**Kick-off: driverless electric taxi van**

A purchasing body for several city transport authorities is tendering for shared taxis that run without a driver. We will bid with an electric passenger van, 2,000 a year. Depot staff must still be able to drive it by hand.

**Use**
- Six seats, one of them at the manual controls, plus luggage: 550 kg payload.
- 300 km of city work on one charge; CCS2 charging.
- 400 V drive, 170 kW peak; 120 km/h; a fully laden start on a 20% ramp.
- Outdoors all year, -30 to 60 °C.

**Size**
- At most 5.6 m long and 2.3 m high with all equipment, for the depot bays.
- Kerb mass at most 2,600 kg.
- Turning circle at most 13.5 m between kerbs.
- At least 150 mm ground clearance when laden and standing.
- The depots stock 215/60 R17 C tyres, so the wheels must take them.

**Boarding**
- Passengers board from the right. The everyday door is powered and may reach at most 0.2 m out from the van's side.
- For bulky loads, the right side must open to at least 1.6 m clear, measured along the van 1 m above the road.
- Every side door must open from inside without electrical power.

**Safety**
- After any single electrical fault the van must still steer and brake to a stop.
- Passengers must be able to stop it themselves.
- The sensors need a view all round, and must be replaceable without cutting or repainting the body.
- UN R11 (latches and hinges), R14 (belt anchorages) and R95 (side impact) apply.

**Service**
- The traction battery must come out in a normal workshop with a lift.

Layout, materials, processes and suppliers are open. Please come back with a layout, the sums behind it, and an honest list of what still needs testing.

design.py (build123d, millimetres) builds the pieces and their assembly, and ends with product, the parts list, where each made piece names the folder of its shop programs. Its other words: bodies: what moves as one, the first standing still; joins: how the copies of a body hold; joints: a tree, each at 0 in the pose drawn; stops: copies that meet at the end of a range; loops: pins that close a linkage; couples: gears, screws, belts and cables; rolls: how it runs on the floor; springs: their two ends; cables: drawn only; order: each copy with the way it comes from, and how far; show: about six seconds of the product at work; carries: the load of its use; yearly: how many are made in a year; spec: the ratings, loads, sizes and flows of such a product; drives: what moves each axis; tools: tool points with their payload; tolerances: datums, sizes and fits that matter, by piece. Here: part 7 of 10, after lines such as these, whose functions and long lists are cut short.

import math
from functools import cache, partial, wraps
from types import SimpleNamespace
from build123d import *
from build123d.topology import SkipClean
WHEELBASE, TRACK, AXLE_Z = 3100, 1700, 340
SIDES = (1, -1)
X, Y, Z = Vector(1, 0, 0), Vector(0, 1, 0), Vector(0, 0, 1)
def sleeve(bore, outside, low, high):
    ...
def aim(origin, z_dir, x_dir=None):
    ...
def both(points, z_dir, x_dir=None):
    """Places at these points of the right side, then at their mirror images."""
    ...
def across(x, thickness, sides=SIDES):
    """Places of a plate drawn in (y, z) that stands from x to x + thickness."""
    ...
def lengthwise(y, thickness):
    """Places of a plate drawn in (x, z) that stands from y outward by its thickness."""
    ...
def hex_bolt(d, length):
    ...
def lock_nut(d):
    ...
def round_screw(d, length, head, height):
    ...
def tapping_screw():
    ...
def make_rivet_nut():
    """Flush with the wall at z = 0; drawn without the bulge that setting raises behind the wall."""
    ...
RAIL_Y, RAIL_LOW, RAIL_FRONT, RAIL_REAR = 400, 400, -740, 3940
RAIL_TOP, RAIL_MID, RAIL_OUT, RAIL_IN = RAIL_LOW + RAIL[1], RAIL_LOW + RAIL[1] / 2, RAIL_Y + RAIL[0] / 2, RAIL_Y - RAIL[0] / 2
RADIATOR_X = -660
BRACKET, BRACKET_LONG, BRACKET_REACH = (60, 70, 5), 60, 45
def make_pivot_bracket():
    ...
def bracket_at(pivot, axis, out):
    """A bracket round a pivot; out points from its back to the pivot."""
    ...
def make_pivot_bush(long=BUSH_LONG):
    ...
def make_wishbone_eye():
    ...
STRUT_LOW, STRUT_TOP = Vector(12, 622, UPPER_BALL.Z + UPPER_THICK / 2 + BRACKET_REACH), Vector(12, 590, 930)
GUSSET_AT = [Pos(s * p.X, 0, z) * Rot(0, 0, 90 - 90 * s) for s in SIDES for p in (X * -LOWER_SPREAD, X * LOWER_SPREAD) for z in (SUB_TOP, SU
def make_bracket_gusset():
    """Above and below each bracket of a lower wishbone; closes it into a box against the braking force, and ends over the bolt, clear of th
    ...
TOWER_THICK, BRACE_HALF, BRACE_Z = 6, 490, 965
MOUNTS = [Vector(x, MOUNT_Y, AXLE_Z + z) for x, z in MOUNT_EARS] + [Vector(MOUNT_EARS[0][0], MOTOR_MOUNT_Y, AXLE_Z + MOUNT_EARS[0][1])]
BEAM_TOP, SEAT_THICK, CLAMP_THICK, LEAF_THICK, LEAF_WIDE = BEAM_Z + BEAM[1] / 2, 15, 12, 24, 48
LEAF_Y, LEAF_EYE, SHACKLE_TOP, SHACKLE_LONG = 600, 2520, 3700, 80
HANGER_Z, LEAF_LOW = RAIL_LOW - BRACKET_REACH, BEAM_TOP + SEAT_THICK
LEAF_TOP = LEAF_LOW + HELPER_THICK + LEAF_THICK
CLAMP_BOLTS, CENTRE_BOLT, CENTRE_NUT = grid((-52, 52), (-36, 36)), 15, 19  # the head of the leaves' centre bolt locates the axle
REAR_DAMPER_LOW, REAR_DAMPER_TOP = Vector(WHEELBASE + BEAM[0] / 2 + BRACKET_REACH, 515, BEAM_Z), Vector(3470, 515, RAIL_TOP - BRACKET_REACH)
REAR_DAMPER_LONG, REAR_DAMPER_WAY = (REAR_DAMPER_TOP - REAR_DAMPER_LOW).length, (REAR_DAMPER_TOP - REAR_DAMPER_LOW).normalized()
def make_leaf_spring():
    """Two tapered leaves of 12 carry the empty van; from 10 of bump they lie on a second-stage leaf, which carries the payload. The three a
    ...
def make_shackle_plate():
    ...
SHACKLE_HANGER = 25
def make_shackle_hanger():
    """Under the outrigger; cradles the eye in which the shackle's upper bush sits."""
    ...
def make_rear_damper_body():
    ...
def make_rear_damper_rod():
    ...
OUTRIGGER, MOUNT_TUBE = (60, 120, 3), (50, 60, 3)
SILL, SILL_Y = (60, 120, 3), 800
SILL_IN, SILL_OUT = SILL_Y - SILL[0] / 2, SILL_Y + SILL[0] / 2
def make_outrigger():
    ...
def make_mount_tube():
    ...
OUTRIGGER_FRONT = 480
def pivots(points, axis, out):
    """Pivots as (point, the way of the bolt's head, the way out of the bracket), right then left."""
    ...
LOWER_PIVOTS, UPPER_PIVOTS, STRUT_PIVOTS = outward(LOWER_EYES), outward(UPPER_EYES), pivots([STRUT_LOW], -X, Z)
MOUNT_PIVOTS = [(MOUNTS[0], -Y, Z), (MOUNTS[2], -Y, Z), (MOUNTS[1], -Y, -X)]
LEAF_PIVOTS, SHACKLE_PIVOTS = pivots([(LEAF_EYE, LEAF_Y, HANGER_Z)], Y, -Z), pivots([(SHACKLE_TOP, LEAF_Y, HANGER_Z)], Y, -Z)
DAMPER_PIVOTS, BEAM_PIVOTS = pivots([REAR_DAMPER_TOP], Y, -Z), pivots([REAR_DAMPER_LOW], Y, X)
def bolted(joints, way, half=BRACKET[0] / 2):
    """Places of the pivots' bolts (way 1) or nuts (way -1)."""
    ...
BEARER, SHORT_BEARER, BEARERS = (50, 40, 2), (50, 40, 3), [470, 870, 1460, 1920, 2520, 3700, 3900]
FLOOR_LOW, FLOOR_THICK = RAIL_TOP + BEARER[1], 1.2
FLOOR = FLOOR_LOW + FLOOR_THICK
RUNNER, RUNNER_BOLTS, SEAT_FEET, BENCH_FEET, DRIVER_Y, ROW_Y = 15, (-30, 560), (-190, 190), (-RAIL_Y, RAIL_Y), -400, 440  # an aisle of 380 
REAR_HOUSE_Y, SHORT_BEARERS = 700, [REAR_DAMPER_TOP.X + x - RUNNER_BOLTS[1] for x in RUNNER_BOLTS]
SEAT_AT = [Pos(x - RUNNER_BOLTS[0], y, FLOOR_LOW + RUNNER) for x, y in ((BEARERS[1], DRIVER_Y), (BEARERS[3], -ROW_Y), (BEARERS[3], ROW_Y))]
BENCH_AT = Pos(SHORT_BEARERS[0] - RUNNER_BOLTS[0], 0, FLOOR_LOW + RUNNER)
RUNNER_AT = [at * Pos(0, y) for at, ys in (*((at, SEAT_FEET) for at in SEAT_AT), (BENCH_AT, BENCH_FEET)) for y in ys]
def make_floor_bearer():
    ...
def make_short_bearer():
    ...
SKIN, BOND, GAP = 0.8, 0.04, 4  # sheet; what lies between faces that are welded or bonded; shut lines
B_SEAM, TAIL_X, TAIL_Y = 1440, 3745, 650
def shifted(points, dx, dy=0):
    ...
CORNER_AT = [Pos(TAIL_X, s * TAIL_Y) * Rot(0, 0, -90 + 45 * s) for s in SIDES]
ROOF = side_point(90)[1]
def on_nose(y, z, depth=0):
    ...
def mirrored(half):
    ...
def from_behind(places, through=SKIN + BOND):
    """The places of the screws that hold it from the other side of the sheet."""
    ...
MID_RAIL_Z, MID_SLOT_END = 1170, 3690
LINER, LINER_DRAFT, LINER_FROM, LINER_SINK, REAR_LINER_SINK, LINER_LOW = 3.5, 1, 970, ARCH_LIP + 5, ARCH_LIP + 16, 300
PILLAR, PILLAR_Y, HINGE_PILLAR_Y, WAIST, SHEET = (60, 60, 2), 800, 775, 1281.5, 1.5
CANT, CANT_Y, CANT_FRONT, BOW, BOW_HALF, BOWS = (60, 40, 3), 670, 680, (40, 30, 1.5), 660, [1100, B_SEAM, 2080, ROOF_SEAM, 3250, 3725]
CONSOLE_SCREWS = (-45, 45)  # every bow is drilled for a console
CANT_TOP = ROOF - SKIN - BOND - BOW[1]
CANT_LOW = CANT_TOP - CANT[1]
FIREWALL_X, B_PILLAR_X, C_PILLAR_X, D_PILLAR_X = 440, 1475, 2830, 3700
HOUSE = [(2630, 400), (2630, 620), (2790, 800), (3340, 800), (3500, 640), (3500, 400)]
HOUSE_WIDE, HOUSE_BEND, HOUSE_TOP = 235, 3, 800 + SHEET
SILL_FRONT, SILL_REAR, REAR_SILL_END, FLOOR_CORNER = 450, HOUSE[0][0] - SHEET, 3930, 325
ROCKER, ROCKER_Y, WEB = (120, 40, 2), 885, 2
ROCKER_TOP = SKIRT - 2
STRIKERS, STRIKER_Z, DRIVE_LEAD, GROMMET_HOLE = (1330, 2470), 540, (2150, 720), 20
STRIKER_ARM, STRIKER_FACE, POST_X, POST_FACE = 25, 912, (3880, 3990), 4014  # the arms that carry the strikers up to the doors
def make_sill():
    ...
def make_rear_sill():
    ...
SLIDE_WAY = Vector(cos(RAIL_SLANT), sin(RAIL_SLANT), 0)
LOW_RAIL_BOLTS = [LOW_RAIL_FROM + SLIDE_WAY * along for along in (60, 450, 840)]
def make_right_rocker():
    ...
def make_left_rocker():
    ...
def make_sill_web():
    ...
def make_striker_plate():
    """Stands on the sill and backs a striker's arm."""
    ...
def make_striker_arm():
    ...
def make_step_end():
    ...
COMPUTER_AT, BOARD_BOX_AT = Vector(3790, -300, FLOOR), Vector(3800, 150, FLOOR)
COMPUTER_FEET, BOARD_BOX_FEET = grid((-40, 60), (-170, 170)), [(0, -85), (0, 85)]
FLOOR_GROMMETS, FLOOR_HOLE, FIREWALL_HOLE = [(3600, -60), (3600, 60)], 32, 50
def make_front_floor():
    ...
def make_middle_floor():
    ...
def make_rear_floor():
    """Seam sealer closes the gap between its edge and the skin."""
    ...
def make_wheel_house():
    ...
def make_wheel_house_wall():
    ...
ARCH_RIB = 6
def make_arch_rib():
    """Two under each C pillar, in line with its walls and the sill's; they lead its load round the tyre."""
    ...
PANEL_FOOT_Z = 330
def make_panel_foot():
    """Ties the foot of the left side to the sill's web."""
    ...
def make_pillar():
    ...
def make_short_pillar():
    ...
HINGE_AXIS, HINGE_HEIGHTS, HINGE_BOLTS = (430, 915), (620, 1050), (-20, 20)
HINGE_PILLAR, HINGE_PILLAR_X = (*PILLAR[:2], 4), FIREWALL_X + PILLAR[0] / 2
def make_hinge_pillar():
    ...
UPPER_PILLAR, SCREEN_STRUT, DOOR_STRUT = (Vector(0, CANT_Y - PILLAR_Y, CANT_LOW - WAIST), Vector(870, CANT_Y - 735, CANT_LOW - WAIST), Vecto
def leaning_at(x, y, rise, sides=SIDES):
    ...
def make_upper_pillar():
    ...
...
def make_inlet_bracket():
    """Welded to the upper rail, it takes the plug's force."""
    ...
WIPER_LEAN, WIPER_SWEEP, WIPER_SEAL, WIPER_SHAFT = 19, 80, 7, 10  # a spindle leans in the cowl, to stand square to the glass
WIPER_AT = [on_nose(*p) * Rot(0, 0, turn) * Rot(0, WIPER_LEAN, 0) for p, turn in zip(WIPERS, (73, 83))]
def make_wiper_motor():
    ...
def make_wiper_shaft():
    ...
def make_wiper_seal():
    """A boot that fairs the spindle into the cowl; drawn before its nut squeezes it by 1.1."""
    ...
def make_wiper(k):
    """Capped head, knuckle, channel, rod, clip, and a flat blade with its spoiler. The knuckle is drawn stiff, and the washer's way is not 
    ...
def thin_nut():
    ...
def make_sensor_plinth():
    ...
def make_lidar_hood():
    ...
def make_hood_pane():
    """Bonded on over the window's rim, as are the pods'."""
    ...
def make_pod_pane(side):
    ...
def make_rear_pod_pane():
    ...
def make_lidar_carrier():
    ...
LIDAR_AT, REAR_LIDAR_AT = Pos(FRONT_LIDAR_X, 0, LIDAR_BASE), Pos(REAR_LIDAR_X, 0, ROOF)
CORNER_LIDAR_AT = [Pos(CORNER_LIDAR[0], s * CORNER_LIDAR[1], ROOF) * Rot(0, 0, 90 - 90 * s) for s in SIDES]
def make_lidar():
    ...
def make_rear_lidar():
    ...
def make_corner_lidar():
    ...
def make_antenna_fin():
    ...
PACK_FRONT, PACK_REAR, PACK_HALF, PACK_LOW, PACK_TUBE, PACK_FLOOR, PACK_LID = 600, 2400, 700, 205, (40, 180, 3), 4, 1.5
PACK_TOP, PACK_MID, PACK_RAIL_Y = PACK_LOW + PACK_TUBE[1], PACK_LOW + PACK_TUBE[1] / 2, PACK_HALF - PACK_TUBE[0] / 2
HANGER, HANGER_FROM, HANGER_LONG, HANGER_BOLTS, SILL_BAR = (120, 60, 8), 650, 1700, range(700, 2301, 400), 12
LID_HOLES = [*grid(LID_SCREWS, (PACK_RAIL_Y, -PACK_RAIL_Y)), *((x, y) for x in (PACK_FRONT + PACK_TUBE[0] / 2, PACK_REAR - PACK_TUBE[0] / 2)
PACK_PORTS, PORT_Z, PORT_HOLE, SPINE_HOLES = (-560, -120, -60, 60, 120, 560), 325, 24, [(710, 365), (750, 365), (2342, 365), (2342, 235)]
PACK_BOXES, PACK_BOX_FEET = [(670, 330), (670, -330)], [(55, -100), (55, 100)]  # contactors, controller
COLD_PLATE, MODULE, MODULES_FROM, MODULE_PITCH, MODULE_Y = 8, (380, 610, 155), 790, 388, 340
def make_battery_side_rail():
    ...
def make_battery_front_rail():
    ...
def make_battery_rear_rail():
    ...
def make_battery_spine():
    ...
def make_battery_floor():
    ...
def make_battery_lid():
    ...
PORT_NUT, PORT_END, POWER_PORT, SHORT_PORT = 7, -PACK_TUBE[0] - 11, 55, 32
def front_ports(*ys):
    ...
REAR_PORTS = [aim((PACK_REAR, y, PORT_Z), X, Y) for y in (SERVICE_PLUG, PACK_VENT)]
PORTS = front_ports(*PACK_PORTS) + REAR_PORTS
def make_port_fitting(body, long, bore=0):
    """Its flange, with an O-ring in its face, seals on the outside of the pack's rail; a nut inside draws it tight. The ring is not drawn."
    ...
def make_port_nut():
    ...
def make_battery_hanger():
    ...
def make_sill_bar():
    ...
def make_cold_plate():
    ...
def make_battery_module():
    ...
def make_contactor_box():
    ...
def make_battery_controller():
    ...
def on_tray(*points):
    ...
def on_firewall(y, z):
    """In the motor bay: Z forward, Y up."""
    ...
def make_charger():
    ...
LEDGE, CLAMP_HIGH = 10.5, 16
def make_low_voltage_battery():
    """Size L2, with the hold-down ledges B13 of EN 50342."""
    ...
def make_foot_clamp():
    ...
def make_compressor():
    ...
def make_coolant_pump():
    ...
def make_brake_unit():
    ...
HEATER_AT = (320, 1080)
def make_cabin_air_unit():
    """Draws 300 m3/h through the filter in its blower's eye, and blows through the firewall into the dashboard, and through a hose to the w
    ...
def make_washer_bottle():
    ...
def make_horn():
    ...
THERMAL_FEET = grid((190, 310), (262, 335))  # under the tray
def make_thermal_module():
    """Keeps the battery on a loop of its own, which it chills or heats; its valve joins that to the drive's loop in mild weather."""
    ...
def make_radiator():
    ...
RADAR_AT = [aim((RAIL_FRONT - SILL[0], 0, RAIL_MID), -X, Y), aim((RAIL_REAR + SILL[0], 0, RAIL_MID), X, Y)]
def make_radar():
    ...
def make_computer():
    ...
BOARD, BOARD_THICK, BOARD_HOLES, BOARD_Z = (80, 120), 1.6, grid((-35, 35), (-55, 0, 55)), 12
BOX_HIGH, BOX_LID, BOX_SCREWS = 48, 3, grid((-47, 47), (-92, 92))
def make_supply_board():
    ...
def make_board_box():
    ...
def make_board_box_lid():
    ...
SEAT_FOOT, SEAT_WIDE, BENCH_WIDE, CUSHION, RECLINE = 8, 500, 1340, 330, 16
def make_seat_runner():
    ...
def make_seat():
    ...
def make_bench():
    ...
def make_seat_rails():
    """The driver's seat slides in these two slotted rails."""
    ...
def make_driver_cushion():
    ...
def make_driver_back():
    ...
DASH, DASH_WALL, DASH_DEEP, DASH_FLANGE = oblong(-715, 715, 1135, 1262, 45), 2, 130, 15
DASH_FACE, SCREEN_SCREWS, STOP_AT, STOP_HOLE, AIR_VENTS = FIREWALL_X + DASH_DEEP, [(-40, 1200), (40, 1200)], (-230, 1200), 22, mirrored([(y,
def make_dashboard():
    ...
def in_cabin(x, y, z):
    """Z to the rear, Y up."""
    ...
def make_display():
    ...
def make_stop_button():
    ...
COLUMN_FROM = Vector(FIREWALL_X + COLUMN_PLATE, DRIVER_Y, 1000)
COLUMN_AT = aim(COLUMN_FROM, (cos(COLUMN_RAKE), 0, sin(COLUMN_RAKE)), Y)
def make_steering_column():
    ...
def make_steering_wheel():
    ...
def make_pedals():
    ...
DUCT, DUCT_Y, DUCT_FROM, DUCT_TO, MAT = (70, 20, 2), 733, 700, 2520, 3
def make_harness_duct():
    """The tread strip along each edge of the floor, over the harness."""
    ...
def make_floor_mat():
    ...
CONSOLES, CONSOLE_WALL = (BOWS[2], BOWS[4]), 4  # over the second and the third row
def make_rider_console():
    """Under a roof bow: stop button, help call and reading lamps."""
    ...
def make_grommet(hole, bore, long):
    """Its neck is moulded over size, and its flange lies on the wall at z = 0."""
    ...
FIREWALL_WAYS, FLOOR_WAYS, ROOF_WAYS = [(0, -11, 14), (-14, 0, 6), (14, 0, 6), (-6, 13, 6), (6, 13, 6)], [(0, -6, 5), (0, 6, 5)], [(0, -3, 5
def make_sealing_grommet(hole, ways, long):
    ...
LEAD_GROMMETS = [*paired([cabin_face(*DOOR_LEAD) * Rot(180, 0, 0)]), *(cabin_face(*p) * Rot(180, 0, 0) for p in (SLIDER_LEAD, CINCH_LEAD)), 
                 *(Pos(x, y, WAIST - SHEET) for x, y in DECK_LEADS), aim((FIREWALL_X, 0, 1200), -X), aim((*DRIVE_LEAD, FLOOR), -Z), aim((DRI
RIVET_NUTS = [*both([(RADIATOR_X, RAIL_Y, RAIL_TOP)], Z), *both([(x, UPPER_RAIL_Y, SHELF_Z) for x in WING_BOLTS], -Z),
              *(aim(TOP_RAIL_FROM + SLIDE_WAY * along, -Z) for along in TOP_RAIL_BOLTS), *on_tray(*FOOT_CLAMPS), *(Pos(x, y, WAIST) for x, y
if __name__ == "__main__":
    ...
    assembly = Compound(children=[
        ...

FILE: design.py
        *[at * hex_bolt(12, 70) for at in both([(WHEELBASE + x, LEAF_Y + y, LEAF_TOP + CLAMP_THICK) for x, y in CLAMP_BOLTS], Z)],  # Clamp bolt, thread lock
        *[at * make_leaf_spring() for at in [Pos(0, s * LEAF_Y, 0) for s in SIDES]],  # Leaf spring
        *[at * make_shackle_plate() for at in [aim((SHACKLE_TOP, s * LEAF_Y + y, HANGER_Z), -Y, X) for s in SIDES for y in (BRACKET[0] / 2 + 6, -BRACKET[0] / 2)]],  # Shackle plate
        *[at * make_shackle_hanger() for at in [aim(p + Y * (SHACKLE_HANGER / 2), -Y, X) for p, _, _ in SHACKLE_PIVOTS]],  # Shackle hanger
        *[at * make_wishbone_eye() for at in [aim(p, way) for p, way, _ in SHACKLE_PIVOTS]],  # Shackle eye
        *[at * make_pivot_bush(BRACKET[0] - 0.1) for at in [aim(p, way) for p, way, _ in SHACKLE_PIVOTS]],  # Shackle bush
        *[at * hex_bolt(14, 90) for at in both([(SHACKLE_TOP, LEAF_Y + BRACKET[0] / 2 + 6, z) for z in (HANGER_Z, HANGER_Z - SHACKLE_LONG)], Y)],  # Shackle bolt
        *[at * lock_nut(14) for at in both([(SHACKLE_TOP, LEAF_Y - BRACKET[0] / 2 - 6, z) for z in (HANGER_Z, HANGER_Z - SHACKLE_LONG)], -Y)],  # Shackle nut
        *[at * make_rear_damper_body() for at in both([REAR_DAMPER_LOW], REAR_DAMPER_WAY, Y)],  # Rear damper body
        *[at * make_rear_damper_rod() for at in both([REAR_DAMPER_TOP - REAR_DAMPER_WAY * REAR_DAMPER_LONG], REAR_DAMPER_WAY, Y)],  # Rear damper rod
        *[at * make_outrigger() for at in both([(x, RAIL_OUT, RAIL_MID) for x in (OUTRIGGER_FRONT, LEAF_EYE, SHACKLE_TOP)], Z, Y)],  # Outrigger
        *[at * make_mount_tube() for at in [aim((x, -RAIL_IN, MOUNTS[1].Z), Z, Y) for x in (MOUNTS[1].X + BRACKET_REACH + MOUNT_TUBE[0] / 2, LEAF_EYE, SHACKLE_TOP)]],  # Mount tube
        *[at * make_pivot_bracket() for at in [bracket_at(*p) for p in UPPER_PIVOTS + LEAF_PIVOTS + DAMPER_PIVOTS + MOUNT_PIVOTS[2:]]],  # Pivot bracket
        *[at * make_pivot_bracket() for at in [bracket_at(*p) for p in LOWER_PIVOTS + MOUNT_PIVOTS[:2]]],  # Subframe bracket
        *[at * make_bracket_gusset() for at in GUSSET_AT],  # Bracket gusset
        *[at * make_pivot_bracket() for at in [bracket_at(*p) for p in STRUT_PIVOTS + BEAM_PIVOTS]],  # Damper bracket
        *[at * hex_bolt(14, 80) for at in bolted(LOWER_PIVOTS, 1)],  # Lower arm bolt
        *[at * lock_nut(14) for at in bolted(LOWER_PIVOTS, -1)],  # Lower arm nut
        *[at * hex_bolt(14, 80) for at in bolted(UPPER_PIVOTS, 1)],  # Upper arm bolt
        *[at * lock_nut(14) for at in bolted(UPPER_PIVOTS, -1)],  # Upper arm nut
        *[at * hex_bolt(14, 80) for at in bolted(MOUNT_PIVOTS, 1)],  # Mount bolt
        *[at * lock_nut(14) for at in bolted(MOUNT_PIVOTS, -1)],  # Mount nut
        *[at * hex_bolt(14, 80) for at in bolted(LEAF_PIVOTS, 1)],  # Leaf bolt
        *[at * lock_nut(14) for at in bolted(LEAF_PIVOTS, -1)],  # Leaf nut
        *[at * hex_bolt(14, 80) for at in bolted(pivots([STRUT_TOP], -X, Z), 1, 25 + TOWER_THICK)],  # Tower bolt
        *[at * lock_nut(14) for at in bolted(pivots([STRUT_TOP], -X, Z), -1, 25 + TOWER_THICK)],  # Tower nut
        *[at * hex_bolt(14, 80) for at in bolted(STRUT_PIVOTS, 1)],  # Strut bolt
        *[at * lock_nut(14) for at in bolted(STRUT_PIVOTS, -1)],  # Strut nut
        *[at * hex_bolt(14, 80) for at in bolted(DAMPER_PIVOTS, 1)],  # Damper bolt
        *[at * lock_nut(14) for at in bolted(DAMPER_PIVOTS, -1)],  # Damper nut
        *[at * hex_bolt(14, 80) for at in bolted(BEAM_PIVOTS, 1)],  # Beam bolt
        *[at * lock_nut(14) for at in bolted(BEAM_PIVOTS, -1)],  # Beam nut
        *[at * make_floor_bearer() for at in [aim((x, -SILL_OUT, RAIL_TOP + BEARER[1] / 2), Z, Y) for x in BEARERS]],  # Floor bearer
        *[at * make_short_bearer() for at in [aim((x, -REAR_HOUSE_Y, RAIL_TOP + BEARER[1] / 2), Z, Y) for x in SHORT_BEARERS]],  # Short bearer
        *[at * make_sill() for at in both([(SILL_FRONT, SILL_Y, RAIL_MID)], Z, X)],  # Sill
        *[at * make_rear_sill() for at in both([(HOUSE[-1][0] + SHEET, SILL_Y, RAIL_MID)], Z, X)],  # Rear sill
        *[at * make_right_rocker() for at in [Pos(SILL_FRONT, ROCKER_Y, ROCKER_TOP - ROCKER[1] / 2)]],  # Right rocker
        *[at * make_left_rocker() for at in [Pos(SILL_FRONT, -ROCKER_Y, ROCKER_TOP - ROCKER[1] / 2)]],  # Left rocker
        *[at * make_sill_web() for at in lengthwise(SILL_OUT, WEB)],  # Sill web
        *[at * make_striker_plate() for at in [aim((at.position.X, s * SILL_OUT, STRIKER_Z), Y * -s, X) for at, s in zip(SIDE_STRIKERS, (1, -1, 1))]],  # Striker plate
        *[at * make_step_end() for at in across(SILL_REAR - WEB, WEB)],  # Step end
        *[at * make_front_floor() for at in [Pos(0, 0, FLOOR_LOW)]],  # Front floor
        *[at * make_middle_floor() for at in [Pos(0, 0, FLOOR_LOW)]],  # Middle floor
        *[at * make_rear_floor() for at in [Pos(0, 0, FLOOR_LOW)]],  # Rear floor
        *[at * make_wheel_house() for at in lengthwise(REAR_HOUSE_Y, HOUSE_WIDE)],  # Wheel house
        *[at * make_wheel_house_wall() for at in lengthwise(REAR_HOUSE_Y - SHEET, SHEET)],  # Wheel house wall
        *[at * make_arch_rib() for at in [at for y in (SILL_IN, SILL_OUT - ARCH_RIB) for at in lengthwise(y, ARCH_RIB)]],  # Arch rib
        *[at * make_panel_foot() for at in [aim((0, 0, PANEL_FOOT_Z + SHEET), -Z, X)]],  # Panel foot
        *[at * make_pillar() for at in [aim((B_PILLAR_X, -PILLAR_Y, FLOOR), Y, Z), *both([(D_PILLAR_X, PILLAR_Y, FLOOR)], Y, Z)]],  # Pillar
        *[at * make_short_pillar() for at in both([(C_PILLAR_X, PILLAR_Y, HOUSE_TOP)], Y, Z)],  # Short pillar
        *[at * make_hinge_pillar() for at in both([(HINGE_PILLAR_X, HINGE_PILLAR_Y, FLOOR)], Y, Z)],  # Hinge pillar
        *[at * make_upper_pillar() for at in [at for x, sides in PILLARS for at in leaning_at(x, PILLAR_Y, UPPER_PILLAR, sides)]],  # Upper pillar
        *[at * make_screen_pillar() for at in leaning_at(SCREEN_FOOT, 735, SCREEN_STRUT)],  # Screen pillar
        *[at * make_door_pillar() for at in leaning_at(395, HINGE_PILLAR_Y, DOOR_STRUT)],  # Door pillar
        *[at * make_lower_web() for at in [at for x, sides in PILLARS for at in across(x + PILLAR[0] / 2, WEB, sides)]],  # Lower web
        *[at * make_upper_web() for at in [at for x, sides in PILLARS for at in across(x + PILLAR[0] / 2, WEB, sides)]],  # Upper web
        *[at * make_tail_post() for at in lengthwise(TAIL_POST_Y, TAIL_POST)],  # Tail post
        *[at * make_lower_hinge_shelf() for at in shelf_at(0)],  # Lower hinge shelf
        *[at * make_upper_hinge_shelf() for at in shelf_at(1)],  # Upper hinge shelf
        *[at * make_right_roof_rail() for at in [Pos(CANT_FRONT, CANT_Y, CANT_LOW + CANT[1] / 2)]],  # Right roof rail
        *[at * make_left_roof_rail() for at in [Pos(CANT_FRONT, -CANT_Y, CANT_LOW + CANT[1] / 2)]],  # Left roof rail
        *[at * make_roof_header() for at in [aim((x, CANT[0] / 2 - CANT_Y, CANT_LOW + CANT[1] / 2), Z, Y) for x in (CANT_FRONT + CANT[0] / 2, TAIL_X - CANT[0] / 2)]],  # Roof header
        *[at * make_roof_bow() for at in [aim((x, -BOW_HALF, CANT_TOP + BOW[1] / 2), Z, Y) for x in BOWS]],  # Roof bow
        *[at * make_firewall() for at in across(BAY_REAR, SHEET, [1])],  # Firewall
        *[at * make_dash_deck() for at in [Pos(0, 0, WAIST - SHEET)]],  # Dash deck
        *[at * make_lamp_carrier() for at in across(CARRIER_X, CARRIER, [1])],  # Lamp carrier
        *[at * make_equipment_tray() for at in [Pos(0, 0, TRAY_Z)]],  # Equipment tray
        *[at * make_upper_rail() for at in both([(BAY_FRONT, UPPER_RAIL_Y, SHELF_Z + UPPER_RAIL[1] / 2)], Z, X)],  # Upper rail
        *[at * make_deck_post() for at in both([(SCREEN_FOOT, UPPER_RAIL_Y, SHELF_Z + UPPER_RAIL[1])], X, Z)],  # Deck post
        *[at * make_deck_rail() for at in both([(DECK_RAIL_FRONT, DECK_RAIL_Y, DECK_RAIL_LOW + DECK_RAIL[1] / 2)], Z, X)],  # Deck rail
        *[at * make_demist_duct() for at in [aim((DEMIST_X, DECK_RAIL[0] / 2 - DECK_RAIL_Y, WAIST - SHEET - DEMIST[1]), Z, Y)]],  # Demist duct
        *[at * make_column_plate() for at in across(FIREWALL_X, COLUMN_PLATE, [1])],  # Column plate
        *[at * make_cross_beam() for at in [aim((FIREWALL_X + COLUMN_PLATE + CROSS_BEAM[0] / 2, PILLAR[0] / 2 - HINGE_PILLAR_Y, CROSS_BEAM_Z), Z, Y)]],  # Cross beam
        *[at * make_crash_beam() for at in [aim((x, -s * BEAM_HALF, RAIL_MID), Z, Y * s) for s, x in zip(SIDES, (RAIL_FRONT - SILL[0] / 2, RAIL_REAR + SILL[0] / 2))]],  # Crash beam
        *[at * make_front_bumper_holder() for at in across(RAIL_FRONT, HOLDER)],  # Front bumper holder
        *[at * make_rear_bumper_holder() for at in across(RAIL_REAR + SILL[0], HOLDER)],  # Rear bumper holder
        *[at * make_front_bumper_stay() for at in [aim((0, 0, END_BOSSES[0][1]), Z * s, X) for s in SIDES]],  # Front bumper stay
        *[at * make_rear_bumper_stay() for at in lengthwise(REAR_END_BOSS_Y - STAY, STAY)],  # Rear bumper stay
        *[at * make_inlet_bracket() for at in lengthwise(INLET.Y - INLET_BRACKET, INLET_BRACKET)[:1]],  # Inlet bracket
        Location() * make_cowl(),  # Cowl-1
        Location() * make_right_cab_side(),  # Right cab side-1
        Location() * make_left_cab_side(),  # Left cab side-1
        Location() * make_front_roof(),  # Front roof-1
        Location() * make_middle_roof(),  # Middle roof-1
        Location() * make_rear_roof(),  # Rear roof-1
        Location() * make_middle_panel(),  # Middle panel-1
        Location() * make_right_quarter_panel(),  # Right quarter panel-1
        Location() * make_left_quarter_panel(),  # Left quarter panel-1
        *[at * make_corner_panel() for at in CORNER_AT],  # Corner panel
        Location() * make_right_wing(),  # Right wing-1
        Location() * make_left_wing(),  # Left wing-1
        *[at * make_wing_shelf() for at in [Pos(0, 0, SHELF_Z - SHEET), aim((0, 0, SHELF_Z), -Z, X)]],  # Wing shelf
        *[at * hex_bolt(6, 12) for at in both([(x, UPPER_RAIL_Y, SHELF_Z - SHEET) for x in WING_BOLTS], -Z)],  # Wing bolt, thread lock
        Location() * make_bonnet(),  # Bonnet-1
        *[at * make_bonnet_rib() for at in lengthwise(RIB_Y, WEB)],  # Bonnet rib
        *[at * make_bonnet_striker() for at in both([(BONNET_CATCH[0], RIB_Y, BONNET_CATCH[1])], Y)],  # Bonnet striker
        *[Pos(0, s * NECK_Y) * make_bonnet_hinge() for s in SIDES],  # Bonnet hinge
        *[Pos(0, s * NECK_Y) * make_bonnet_neck() for s in SIDES],  # Bonnet hinge neck
        *[Pos(0, s * CATCH_Y) * make_bonnet_latch() for s in SIDES],  # Bonnet latch
        *[at * hex_bolt(6, 12) for at in both([(BAY_FRONT, y, z) for y, z in BONNET_BOLTS], X) + both([(x, RIB_Y + WEB, z) for x, z in NECK_BOLTS], Y)],  # Bonnet bolt, thread lock
        Location() * make_front_liner(1),  # Right front liner-1
        Location() * make_front_liner(-1),  # Left front liner-1
        Location() * make_rear_liner(1),  # Right rear liner-1
        Location() * make_rear_liner(-1),  # Left rear liner-1
        *[at * round_screw(6, 16, 12, 4.6) for at in [at * Pos(0, 0, LINER + BOND) for at in LINER_NUTS]],  # Liner screw, thread lock
        Location() * make_right_door_skin(),  # Right door skin-1
        Location() * make_right_door_inner(),  # Right door inner-1
        Location() * make_left_door_skin(),  # Left door skin-1
        Location() * make_left_door_inner(),  # Left door inner-1
        Location() * make_sliding_door_skin(),  # Sliding door skin-1
        Location() * make_sliding_door_inner(),  # Sliding door inner-1
        *[at * make_rear_door_skin() for at in REAR_DOOR_AT],  # Rear door skin
        *[at * make_rear_door_inner() for at in REAR_DOOR_AT],  # Rear door inner
        Location() * make_right_door_card(),  # Right door card-1
        Location() * make_left_door_card(),  # Left door card-1
        Location() * make_sliding_door_card(),  # Sliding door card-1
        *[at * tapping_screw() for at in paired(card_places(DOOR_CARD_SCREWS)) + card_places(SLIDER_CARD_SCREWS)],  # Card screw
        *[at * make_door_handle() for at in on_doors(DOOR_HANDLE, SLIDER_HANDLE, REAR_HANDLE)],  # Door handle
        *[at * round_screw(6, 12, 12, 4.6) for at in from_behind([p for at in on_doors(DOOR_HANDLE, SLIDER_HANDLE, REAR_HANDLE) for p in spaced(at, HANDLE_POSTS)], SKIN + 2 * BOND)],  # Handle screw, thread lock
        *[at * make_door_latch() for at in [*on_doors(DOOR_LATCH, SLIDER_LATCH, REAR_LATCH), TOP_LATCH_AT]],  # Door latch
        *[at * round_screw(6, 12, 12, 4.6) for at in from_behind([p for at in on_doors(DOOR_LATCH, SLIDER_LATCH, REAR_LATCH) for p in spaced(at, LATCH_SCREWS)], INNER + 2 * BOND) + from_behind(spaced(TOP_LATCH_AT, LATCH_SCREWS), LATCH_CARRIER[2])],  # Latch screw, thread lock
        *[at * make_inside_release() for at in [*paired([DOOR_RELEASE]), SLIDER_RELEASE]],  # Inside release
        *[at * tapping_screw() for at in [at * Pos(x, 0, RELEASE_SEAT) for at in (*paired([DOOR_RELEASE]), SLIDER_RELEASE) for x in LATCH_SCREWS]],  # Release screw
        *[at * make_striker() for at in [*SIDE_STRIKERS, *REAR_STRIKERS, aim(TOP_STRIKER, Y, Z)]],  # Striker, thread lock
        *[at * make_striker_post() for at in lengthwise(TAIL_Y / 2 - STRIKER_ARM / 2, STRIKER_ARM)],  # Striker post
        *[at * make_striker_arm() for at in [aim((at.position.X, s * (SILL_OUT + WEB), STRIKER_Z - s * STRIKER_ARM / 2), Z * s, X) for at, s in zip(SIDE_STRIKERS, (1, -1, 1))]],  # Striker arm
        *[at * make_striker_hanger() for at in across(TOP_STRIKER.X - STRIKER_ARM / 2, STRIKER_ARM, [1])],  # Striker hanger
        *[at * make_latch_carrier() for at in [TOP_CARRIER_AT * Pos(-TOP_LATCH_HIGH / 2, 0)]],  # Latch carrier
        *[at * make_front_door_post() for at in across(DOOR_POSTS[0], DOOR_POST, [1])],  # Front door post
        *[at * make_sliding_door_post() for at in across(DOOR_POSTS[1], DOOR_POST, [1])],  # Sliding door post
        *[at * make_front_door_beam() for at in [aim((0, 0, DOOR_BEAM_Z - s * DOOR_POST / 2), Z * s, X) for s in SIDES]],  # Front door beam
        *[at * make_sliding_door_beam() for at in [Pos(0, 0, DOOR_BEAM_Z - DOOR_POST / 2)]],  # Sliding door beam
        *[at * make_door_hinge_fork() for at in HINGE_AT],  # Door hinge fork
        *[at * make_door_hinge_tongue() for at in HINGE_AT],  # Door hinge tongue
        *[at * hex_bolt(8, 16) for at in both([(HINGE_PILLAR_X, FIREWALL_HALF - HINGE_PILLAR[2], z + dz) for z in HINGE_HEIGHTS for dz in HINGE_BOLTS], -Y)],  # Hinge bolt, thread lock
        *[at * make_rear_hinge_fork() for at in REAR_HINGE_AT],  # Rear hinge fork
        *[at * make_rear_hinge_tongue() for at in REAR_HINGE_AT],  # Rear hinge tongue
        *[at * make_door_drive_rail() for at in [LOW_RAIL_AT]],  # Door drive rail
        *[at * make_door_carriage() for at in [LOW_RAIL_AT]],  # Door carriage
        Location() * make_door_carriage_bracket(),  # Door carriage bracket-1
        *[at * hex_bolt(8, 16) for at in [aim(p - Z * ROCKER[2], -Z) for p in LOW_RAIL_BOLTS]],  # Drive rail bolt, thread lock
        Location() * make_door_cinch_motor(),  # Door cinch motor-1
        *[at * make_door_swing_arm() for at in [Pos(ARM_PIVOT)]],  # Door swing arm
        Location() * make_middle_door_rail(),  # Middle door rail-1
        Location() * make_middle_door_carriage(),  # Middle door carriage-1
        *[at * hex_bolt(8, 16) for at in [aim((x, SILL_OUT - PILLAR[2], MID_RAIL_Z), -Y) for x in (C_PILLAR_X, D_PILLAR_X)]],  # Middle rail bolt, thread lock

        *[at * hex_bolt(10, 45) for at in [Pos(ARM_PIN + Z * 16)]],  # Swing arm bolt
        *[at * lock_nut(10) for at in [aim(ARM_PIN - Z * 16, -Z)]],  # Swing arm nut
        *[at * make_top_door_rail() for at in [aim(TOP_RAIL_FROM - SLIDE_WAY * TOP_RAIL_LEAD, -Z, SLIDE_WAY)]],  # Top door rail
        Location() * make_top_roller_arm(),  # Top roller arm-1
        *[at * round_screw(6, 12, 12, 4.6) for at in [aim(TOP_RAIL_FROM + SLIDE_WAY * along - Z * TOP_RAIL[2], -Z) for along in TOP_RAIL_BOLTS]],  # Top rail screw, thread lock
        *[at * make_door_jamb() for at in across(JAMB_X, WEB)],  # Door jamb
        *[at * make_jamb_seal() for at in across(JAMB_X, WEB)],  # Jamb seal
        Location() * make_sill_seal(1),  # Right sill seal-1
        Location() * make_door_seal(1),  # Right door seal-1
        Location() * make_meeting_seal(1),  # Right meeting seal-1
        Location() * make_wheel_house_seal(1),  # Right wheel house seal-1
        Location() * make_sill_seal(-1),  # Left sill seal-1
        Location() * make_door_seal(-1),  # Left door seal-1
        Location() * make_meeting_seal(-1),  # Left meeting seal-1
        Location() * make_wheel_house_seal(-1),  # Left wheel house seal-1
        Location() * make_sliding_door_seal(),  # Sliding door seal-1
        Location() * make_lower_sliding_door_seal(),  # Lower sliding door seal-1
        Location() * make_rail_slot_seal(),  # Rail slot seal-1
        *[at * make_tail_seal() for at in [TAIL_AT]],  # Tail seal
        *[at * make_rear_meeting_seal() for at in [TAIL_AT]],  # Rear meeting seal
        Location() * make_windscreen(),  # Windscreen-1
        Location() * make_triangle_pane(1),  # Right triangle pane-1
        Location() * make_door_pane(1),  # Right door pane-1
        Location() * make_quarter_pane(1),  # Right quarter pane-1
        Location() * make_triangle_pane(-1),  # Left triangle pane-1
        Location() * make_door_pane(-1),  # Left door pane-1
        Location() * make_quarter_pane(-1),  # Left quarter pane-1
        Location() * make_sliding_door_pane(),  # Sliding door pane-1
        Location() * make_middle_pane(),  # Middle pane-1
        Location() * make_door_pane_surround(1),  # Right pane surround-1
        Location() * make_door_pane_surround(-1),  # Left pane surround-1
        Location() * make_sliding_pane_surround(),  # Sliding pane surround-1
        Location() * make_screen_camera(),  # Screen camera-1
        *[at * make_rear_pane() for at in REAR_DOOR_AT],  # Rear pane
        Location() * make_front_bumper(),  # Front bumper-1
        Location() * make_intake_grille(),  # Intake grille-1
        Location() * make_rear_bumper(),  # Rear bumper-1
        Location() * make_bumper_corner(1),  # Right bumper corner-1
        Location() * make_corner_vent(1),  # Right corner vent-1
        Location() * make_bumper_lip(1),  # Right bumper lip-1
        Location() * make_rear_bumper_corner(1),  # Right rear bumper corner-1
        Location() * make_bumper_corner(-1),  # Left bumper corner-1
        Location() * make_corner_vent(-1),  # Left corner vent-1
        Location() * make_bumper_lip(-1),  # Left bumper lip-1
        Location() * make_rear_bumper_corner(-1),  # Left rear bumper corner-1
        Location() * make_bumper_strip(),  # Bumper strip-1
        Location() * make_rear_bumper_strip(1),  # Right rear bumper strip-1
        Location() * make_rear_bumper_strip(-1),  # Left rear bumper strip-1
        *[at * tapping_screw() for at in [aim((FRONT_HOLDER_X + HOLDER, y, z), X) for y, z in mirrored(FRONT_BOSSES)] + [aim((REAR_HOLDER_X - HOLDER, y, z), -X) for y, z in mirrored(REAR_BOSSES)]],  # Bumper screw
        *[at * tapping_screw() for at in [at for points, y in ((END_BOSSES, END_BOSS_Y), (REAR_END_BOSSES, REAR_END_BOSS_Y)) for at in both([(x, y - STAY, z) for x, z in points], -Y)]],  # Bumper screw
        *[at * make_parking_sensor(BUMPER) for at in [on_nose(*p) for p in FRONT_SENSORS]],  # Parking sensor
        *[at * make_parking_sensor(INSERT) for at in [on_tail(*p) for p in REAR_SENSORS]],  # Rear parking sensor
        Location() * make_nose_camera(),  # Nose camera-1
        Location() * make_plate_holder(),  # Plate holder-1
        Location() * make_headlamp_housing(1),  # Right headlamp housing-1
        Location() * make_headlamp_reflector(1),  # Right headlamp reflector-1
        Location() * make_headlamp_lens(1),  # Right headlamp lens-1
        Location() * make_headlamp_housing(-1),  # Left headlamp housing-1
        Location() * make_headlamp_reflector(-1),  # Left headlamp reflector-1
        Location() * make_headlamp_lens(-1),  # Left headlamp lens-1
        Location() * make_nose_band(),  # Nose band-1
        *[at * round_screw(6, 16, 12, 4.6) for at in [aim((BAY_FRONT, y, z), X) for y, z in mirrored(LAMP_SCREWS) + BAND_SCREWS]],  # Lamp screw
        *[at * make_tail_lamp() for at in CORNER_AT],  # Tail lamp
        *[at * make_third_stop_lamp() for at in [TAIL_AT]],  # Third stop lamp
        *[at * round_screw(6, 10, 12, 4.6) for at in [at * p for at in CORNER_AT for p in from_behind(TAIL_LAMP_SCREWS, SKIN + 2 * BOND)]],  # Tail lamp screw
        Location() * make_mirror_foot(1),  # Right mirror foot-1
        Location() * make_mirror_head(1),  # Right mirror-1
        Location() * make_side_sensor(1),  # Right side sensor-1
        Location() * make_mirror_foot(-1),  # Left mirror foot-1
        Location() * make_mirror_head(-1),  # Left mirror-1
        Location() * make_side_sensor(-1),  # Left side sensor-1
        *[at * round_screw(6, 12, 12, 4.6) for at in paired(from_behind(MIRROR_FIXINGS, SKIN + 2 * BOND))],  # Mirror screw
        *[at * round_screw(6, 12, 12, 4.6) for at in paired(from_behind(WING_SENSOR_FIXINGS))],  # Side sensor screw
        Location() * make_charge_port(),  # Charge port-1
        Location() * make_charge_flap(),  # Charge flap-1
        *[at * round_screw(6, 16, 12, 4.6) for at in [aim((x, INLET.Y - INLET_BRACKET, z), -Y) for x, z in INLET_FEET]],  # Inlet screw, thread lock
        *[at * make_wiper_motor() for at in WIPER_AT],  # Wiper motor
        *[at * make_wiper_shaft() for at in WIPER_AT],  # Wiper shaft
        *[at * make_wiper_seal() for at in WIPER_AT],  # Wiper seal
        *[at * thin_nut() for at in [at * Pos(0, 0, WIPER_SEAL) for at in WIPER_AT]],  # Wiper nut
        Location() * make_wiper(0),  # Left wiper-1
        Location() * make_wiper(1),  # Right wiper-1
        Location() * make_sensor_plinth(),  # Sensor plinth-1
        Location() * make_lidar_hood(),  # Lidar hood-1
        *[at * tapping_screw() for at in [aim((x, y, ROOF - SKIN), -Z) for x, y in BAR_SCREWS + REAR_POD_SCREWS]],  # Cover screw
        Location() * make_hood_pane(),  # Hood pane-1
        Location() * make_rear_pod_pane(),  # Rear pod pane-1
        Location() * make_pod_pane(1),  # Right pod pane-1
        Location() * make_pod_pane(-1),  # Left pod pane-1
        *[at * make_lidar_carrier() for at in [Pos(FRONT_LIDAR_X, 0, ROOF)]],  # Lidar carrier
        *[at * make_lidar() for at in [LIDAR_AT]],  # Lidar
        *[at * make_rear_lidar() for at in [REAR_LIDAR_AT]],  # Rear lidar
        *[at * make_corner_lidar() for at in CORNER_LIDAR_AT],  # Corner lidar
        *[at * round_screw(6, 35, 12, 4.6) for at in [aim((FRONT_LIDAR_X + x, y, ROOF - SKIN), -Z) for x, y in LIDAR_FEET]],  # Front lidar screw
        *[at * round_screw(6, 12, 12, 4.6) for at in from_behind([REAR_LIDAR_AT * Pos(p) for p in LIDAR_FEET] + [at * Pos(p) for at in CORNER_LIDAR_AT for p in CORNER_LIDAR_FEET], SKIN)],  # Lidar screw, thread lock
        *[at * make_antenna_fin() for at in [Pos(x, 0, ROOF) for x in FINS]],  # Antenna fin
        *[at * thin_nut() for at in [aim((x, 0, ROOF - SKIN), -Z) for x in FINS]],  # Antenna nut
        *[at * make_battery_side_rail() for at in both([(PACK_FRONT, PACK_RAIL_Y, PACK_MID)], Z, X)],  # Battery side rail
        *[at * make_battery_front_rail() for at in [aim((PACK_FRONT + PACK_TUBE[0] / 2, PACK_TUBE[0] - PACK_HALF, PACK_MID), Z, Y)]],  # Battery front rail
        *[at * make_battery_rear_rail() for at in [aim((PACK_REAR - PACK_TUBE[0] / 2, PACK_TUBE[0] - PACK_HALF, PACK_MID), Z, Y)]],  # Battery rear rail
        *[at * make_battery_spine() for at in [Pos(PACK_FRONT + PACK_TUBE[0], 0, PACK_MID)]],  # Battery spine
        *[at * make_battery_floor() for at in [Pos(0, 0, PACK_LOW - PACK_FLOOR)]],  # Battery floor
        *[at * make_battery_hanger() for at in [aim((HANGER_FROM + HANGER_LONG * (s > 0), s * PACK_HALF, RAIL_LOW - SILL_BAR), -Z, X * -s) for s in SIDES]],  # Battery hanger
        *[at * make_battery_lid() for at in [Pos(0, 0, PACK_TOP)]],  # Battery lid
        *[at * make_rivet_nut() for at in [Pos(x, y, PACK_TOP) for x, y in LID_HOLES]],  # Lid nut
        *[at * make_port_fitting(34, POWER_PORT) for at in front_ports(*PACK_PORTS[3:5])],  # Power connector
        *[at * make_port_fitting(26, SHORT_PORT) for at in front_ports(*PACK_PORTS[1:3])],  # Signal connector
        *[at * make_port_fitting(20, SHORT_PORT, 14) for at in front_ports(*PACK_PORTS[::5])],  # Coolant union
        *[at * make_port_fitting(38, 45) for at in REAR_PORTS[:1]],  # Service plug
        *[at * make_port_fitting(36, 16) for at in REAR_PORTS[1:]],  # Pack vent
        *[at * make_port_nut() for at in from_behind(PORTS, PACK_TUBE[0])],  # Port nut
        *[at * round_screw(6, 12, 12, 4.6) for at in [Pos(x, y, PACK_TOP + PACK_LID) for x, y in LID_HOLES]],  # Lid screw, thread lock
        *[at * make_sill_bar() for at in both([(0, SILL_Y, RAIL_LOW - SILL_BAR)], Z, X)],  # Sill bar
        *[at * hex_bolt(10, 18) for at in both([(x, SILL_Y, RAIL_LOW - SILL_BAR - HANGER[2]) for x in HANGER_BOLTS], -Z)],  # Battery bolt, thread lock
        *[at * make_cold_plate() for at in both([(MODULES_FROM, MODULE_Y, PACK_LOW)], Z, X)],  # Cold plate
        *[at * make_battery_module() for at in both([(MODULES_FROM + k * MODULE_PITCH, MODULE_Y, PACK_LOW + COLD_PLATE) for k in range(4)], Z, X)],  # Battery module
        *[at * make_contactor_box() for at in [Pos(*PACK_BOXES[0], PACK_LOW)]],  # Contactor box
        *[at * make_battery_controller() for at in [Pos(*PACK_BOXES[1], PACK_LOW)]],  # Battery controller
        *[at * round_screw(6, 16, 12, 4.6) for at in from_behind([Pos(*at, PACK_LOW) * Pos(p) for at in PACK_BOXES for p in PACK_BOX_FEET], PACK_FLOOR)],  # Pack screw, thread lock
        *[at * make_charger() for at in on_tray(CHARGER_AT)],  # Charger
        *[at * make_low_voltage_battery() for at in on_tray(*LOW_BATTERIES)],  # Low-voltage battery
        *[at * make_foot_clamp() for at in [at * Rot(0, 0, 180 * k) for k, at in enumerate(on_tray(*FOOT_CLAMPS))]],  # Foot clamp
        *[at * hex_bolt(6, 25) for at in [at * Pos(0, 0, CLAMP_HIGH) for at in on_tray(*FOOT_CLAMPS)]],  # Foot clamp bolt, thread lock
        *[at * make_compressor() for at in on_tray(COMPRESSOR_AT)],  # Compressor
        *[at * make_coolant_pump() for at in on_tray(PUMP_AT)],  # Coolant pump
        *[at * make_brake_unit() for at in [on_firewall(*p) for p in BRAKE_UNITS]],  # Brake unit
        *[at * make_cabin_air_unit() for at in [on_firewall(*HEATER_AT)]],  # Cabin air unit
        *[at * make_washer_bottle() for at in [on_firewall(*WASHER_AT)]],  # Washer bottle
        Location() * make_thermal_module(),  # Thermal module-1
        *[at * round_screw(6, 12, 12, 4.6) for at in on_tray(*THERMAL_FEET)],  # Thermal module screw, thread lock
        *[at * make_horn() for at in [aim((CARRIER_X, *HORN_AT), -X, Y)]],  # Horn
        *[at * round_screw(6, 12, 12, 4.6) for at in [aim((BAY_FRONT, y, z), X) for y, z in shifted(HORN_FEET, *HORN_AT)]],  # Horn screw, thread lock
        *[at * make_service_hatch() for at in [Pos(0, 0, WAIST)]],  # Service hatch
        *[at * round_screw(6, 12, 12, 4.6) for at in [Pos(x, y, WAIST + SHEET) for x, y in HATCH_SCREWS]],  # Hatch screw
        Location() * make_radiator(),  # Radiator-1
        *[at * hex_bolt(6, 16) for at in both([(RADIATOR_X, RAIL_Y, RAIL_TOP + 6)], Z)],  # Radiator bolt, thread lock
        *[at * make_radar() for at in RADAR_AT],  # Radar
        *[at * hex_bolt(6, 12) for at in from_behind([p for at in RADAR_AT for p in spaced(at, RADAR_FEET)], SILL[2])],  # Radar bolt, thread lock
        *[at * make_computer() for at in [Pos(COMPUTER_AT)]],  # Computer
        *[at * round_screw(6, 12, 12, 4.6) for at in [aim((x, y, TRAY_Z), -Z) for x, y in TRAY_SCREWS]],  # Tray screw, thread lock
        *[at * round_screw(6, 12, 12, 4.6) for at in [aim((FIREWALL_X, y, z), X) for y, z in FIREWALL_SCREWS]],  # Firewall screw, thread lock
        *[at * round_screw(6, 12, 12, 4.6) for at in from_behind([Pos(COMPUTER_AT) * Pos(p) for p in COMPUTER_FEET] + [Pos(BOARD_BOX_AT) * Pos(p) for p in BOARD_BOX_FEET], FLOOR_THICK)],  # Floor screw, thread lock
        *[at * make_board_box() for at in [Pos(BOARD_BOX_AT)]],  # Board box
        *[at * make_board_box_lid() for at in [Pos(BOARD_BOX_AT + Z * BOX_HIGH)]],  # Board box lid
        *[at * make_supply_board() for at in [Pos(BOARD_BOX_AT + Z * BOARD_Z)]],  # Supply board
        *[at * round_screw(3, 8, 5.6, 2.4) for at in [Pos(BOARD_BOX_AT) * Pos(x, y, BOARD_Z + BOARD_THICK) for x, y in BOARD_HOLES]],  # Board screw, thread lock
        *[at * round_screw(4, 10, 8, 3.1) for at in [Pos(BOARD_BOX_AT) * Pos(x, y, BOX_HIGH + BOX_LID) for x, y in BOX_SCREWS]],  # Box screw, thread lock
        *[at * make_seat_runner() for at in [at * Pos(0, 0, -RUNNER) for at in RUNNER_AT]],  # Seat runner
        *[at * make_seat_rails() for at in SEAT_AT[:1]],  # Driver seat rails
        *[at * make_driver_cushion() for at in SEAT_AT[:1]],  # Driver seat cushion
        *[at * make_driver_back() for at in SEAT_AT[:1]],  # Driver seat back
        *[at * make_seat() for at in SEAT_AT[1:]],  # Seat
        *[at * make_bench() for at in [BENCH_AT]],  # Bench
        *[at * hex_bolt(12, 20) for at in [at * Pos(x, 0, SEAT_FOOT) for at in RUNNER_AT for x in RUNNER_BOLTS]],  # Seat bolt, thread lock
        Location() * make_dashboard(),  # Dashboard-1
        *[at * tapping_screw() for at in [aim((FIREWALL_X + DASH_WALL, y, z), X) for y, z in DASH_SCREWS]],  # Trim screw
        *[at * make_display() for at in [in_cabin(DASH_FACE, 0, SCREEN_SCREWS[0][1])]],  # Display
        *[at * round_screw(6, 12, 12, 4.6) for at in [aim((DASH_FACE - DASH_WALL, y, z), -X) for y, z in SCREEN_SCREWS]],  # Display screw
        *[at * make_stop_button() for at in [in_cabin(DASH_FACE, *STOP_AT)]],  # Stop button
        *[at * sleeve(STOP_HOLE, 29, -9, -DASH_WALL) for at in [in_cabin(DASH_FACE, *STOP_AT)]],  # Stop button nut
        Location() * make_steering_column(),  # Steering column-1
        *[at * make_steering_wheel() for at in [COLUMN_AT]],  # Steering wheel
        *[at * hex_bolt(8, 25) for at in [on_firewall(*p) for p in COLUMN_FEET]],  # Column bolt, thread lock
        *[at * make_pedals() for at in [in_cabin(COLUMN_FROM.X, DRIVER_Y, PEDAL_Z)]],  # Pedals
        *[at * make_harness_duct() for at in both([(DUCT_FROM, DUCT_Y, FLOOR + DUCT[1])], -Z, X)],  # Harness duct
        *[at * make_floor_mat() for at in [Pos(0, 0, FLOOR)]],  # Floor mat
        *[at * make_rider_console() for at in [Pos(x, 0, CANT_TOP) for x in CONSOLES]],  # Rider console
        *[at * tapping_screw() for at in [aim((x, y, CANT_TOP - CONSOLE_WALL), -Z) for x in CONSOLES for y in CONSOLE_SCREWS]],  # Trim screw
        *[at * hex_bolt(8, 25) for at in [on_firewall(*p) for p in PEDAL_FEET]],  # Pedal screw, thread lock
        *[at * make_grommet(PORT_HOLE, 21, PACK_TUBE[0]) for at in [aim((x, -PACK_TUBE[0] / 2, z), Y) for x, z in SPINE_HOLES]],  # Pack grommet
        *[at * make_sealing_grommet(FIREWALL_HOLE, FIREWALL_WAYS, 5) for at in [aim((FIREWALL_X, y, z), -X, -Y) for y, z in FIREWALL_GROMMETS]],  # Firewall grommet
        *[at * make_sealing_grommet(FLOOR_HOLE, FLOOR_WAYS, 5) for at in [aim((x, y, FLOOR), -Z, X) for x, y in FLOOR_GROMMETS]],  # Floor grommet
        *[at * make_grommet(GROMMET_HOLE, 15, CARRIER) for at in LEAD_GROMMETS],  # Lead grommet
        *[at * make_rivet_nut() for at in RIVET_NUTS],  # Rivet nut
        *[at * make_sealing_grommet(LEAD_HOLE, ROOF_WAYS, SKIN) for at in [Pos(at.position.X, at.position.Y, ROOF - SKIN) for at in (LIDAR_AT, REAR_LIDAR_AT, *CORNER_LIDAR_AT)]],  # Roof grommet
    ])


def run(piece, first, last):
    return [f"{piece}-{k}" for k in range(first, last + 1)]


def joined(how, one, *others):
    return [[one, other, how] for other in others]


def put(copies, *moves, **more):
    """A step of assembly; the moves lead from the copies' place outward."""
    if len(moves) == 1:
        more = {"from": list(Vector(*moves[0]).normalized()), "travel": Vector(*moves[0]).length, **more}
    elif moves:
        more = {"path": list(moves), **more}
    return {"put": copies, **more}


def along(at, move):
    """A move that is given in a copy's own axes."""
    return [round(c, 3) for c in (at * Pos(move)).position - at.position]


def card_steps(first, places):
    return [put([f"Card screw-{k}"], along(at, Z * 30)) for k, at in enumerate(places, first)]


PIECES = {
    "Rail": {"folder": "rail", "material": "structural steel S355", "finish": "black paint"},
    "Subframe cross tube": {"folder": "subframe_cross_tube", "material": "structural steel S355", "finish": "black paint"},
    "Subframe side tube": {"folder": "subframe_side_tube", "material": "structural steel S355", "finish": "black paint"},
    "Subframe post": {"folder": "subframe_post", "material": "structural steel S355", "finish": "black paint"},
    "Subframe foot": {"folder": "subframe_foot", "material": "structural steel S355", "finish": "black paint"},
    "Subframe pad": {"folder": "subframe_pad", "material": "structural steel S355", "finish": "black paint"},
    "Subframe bolt, thread lock": {"bought": "ISO4017 M14x28"},
    "Lower wishbone": {"folder": "lower_wishbone", "material": "structural steel S355", "finish": "black paint"},
    "Upper wishbone": {"folder": "upper_wishbone", "material": "structural steel S355", "finish": "black paint"},
    "Wishbone eye": {"folder": "wishbone_eye", "material": "structural steel S355", "finish": "black paint"},
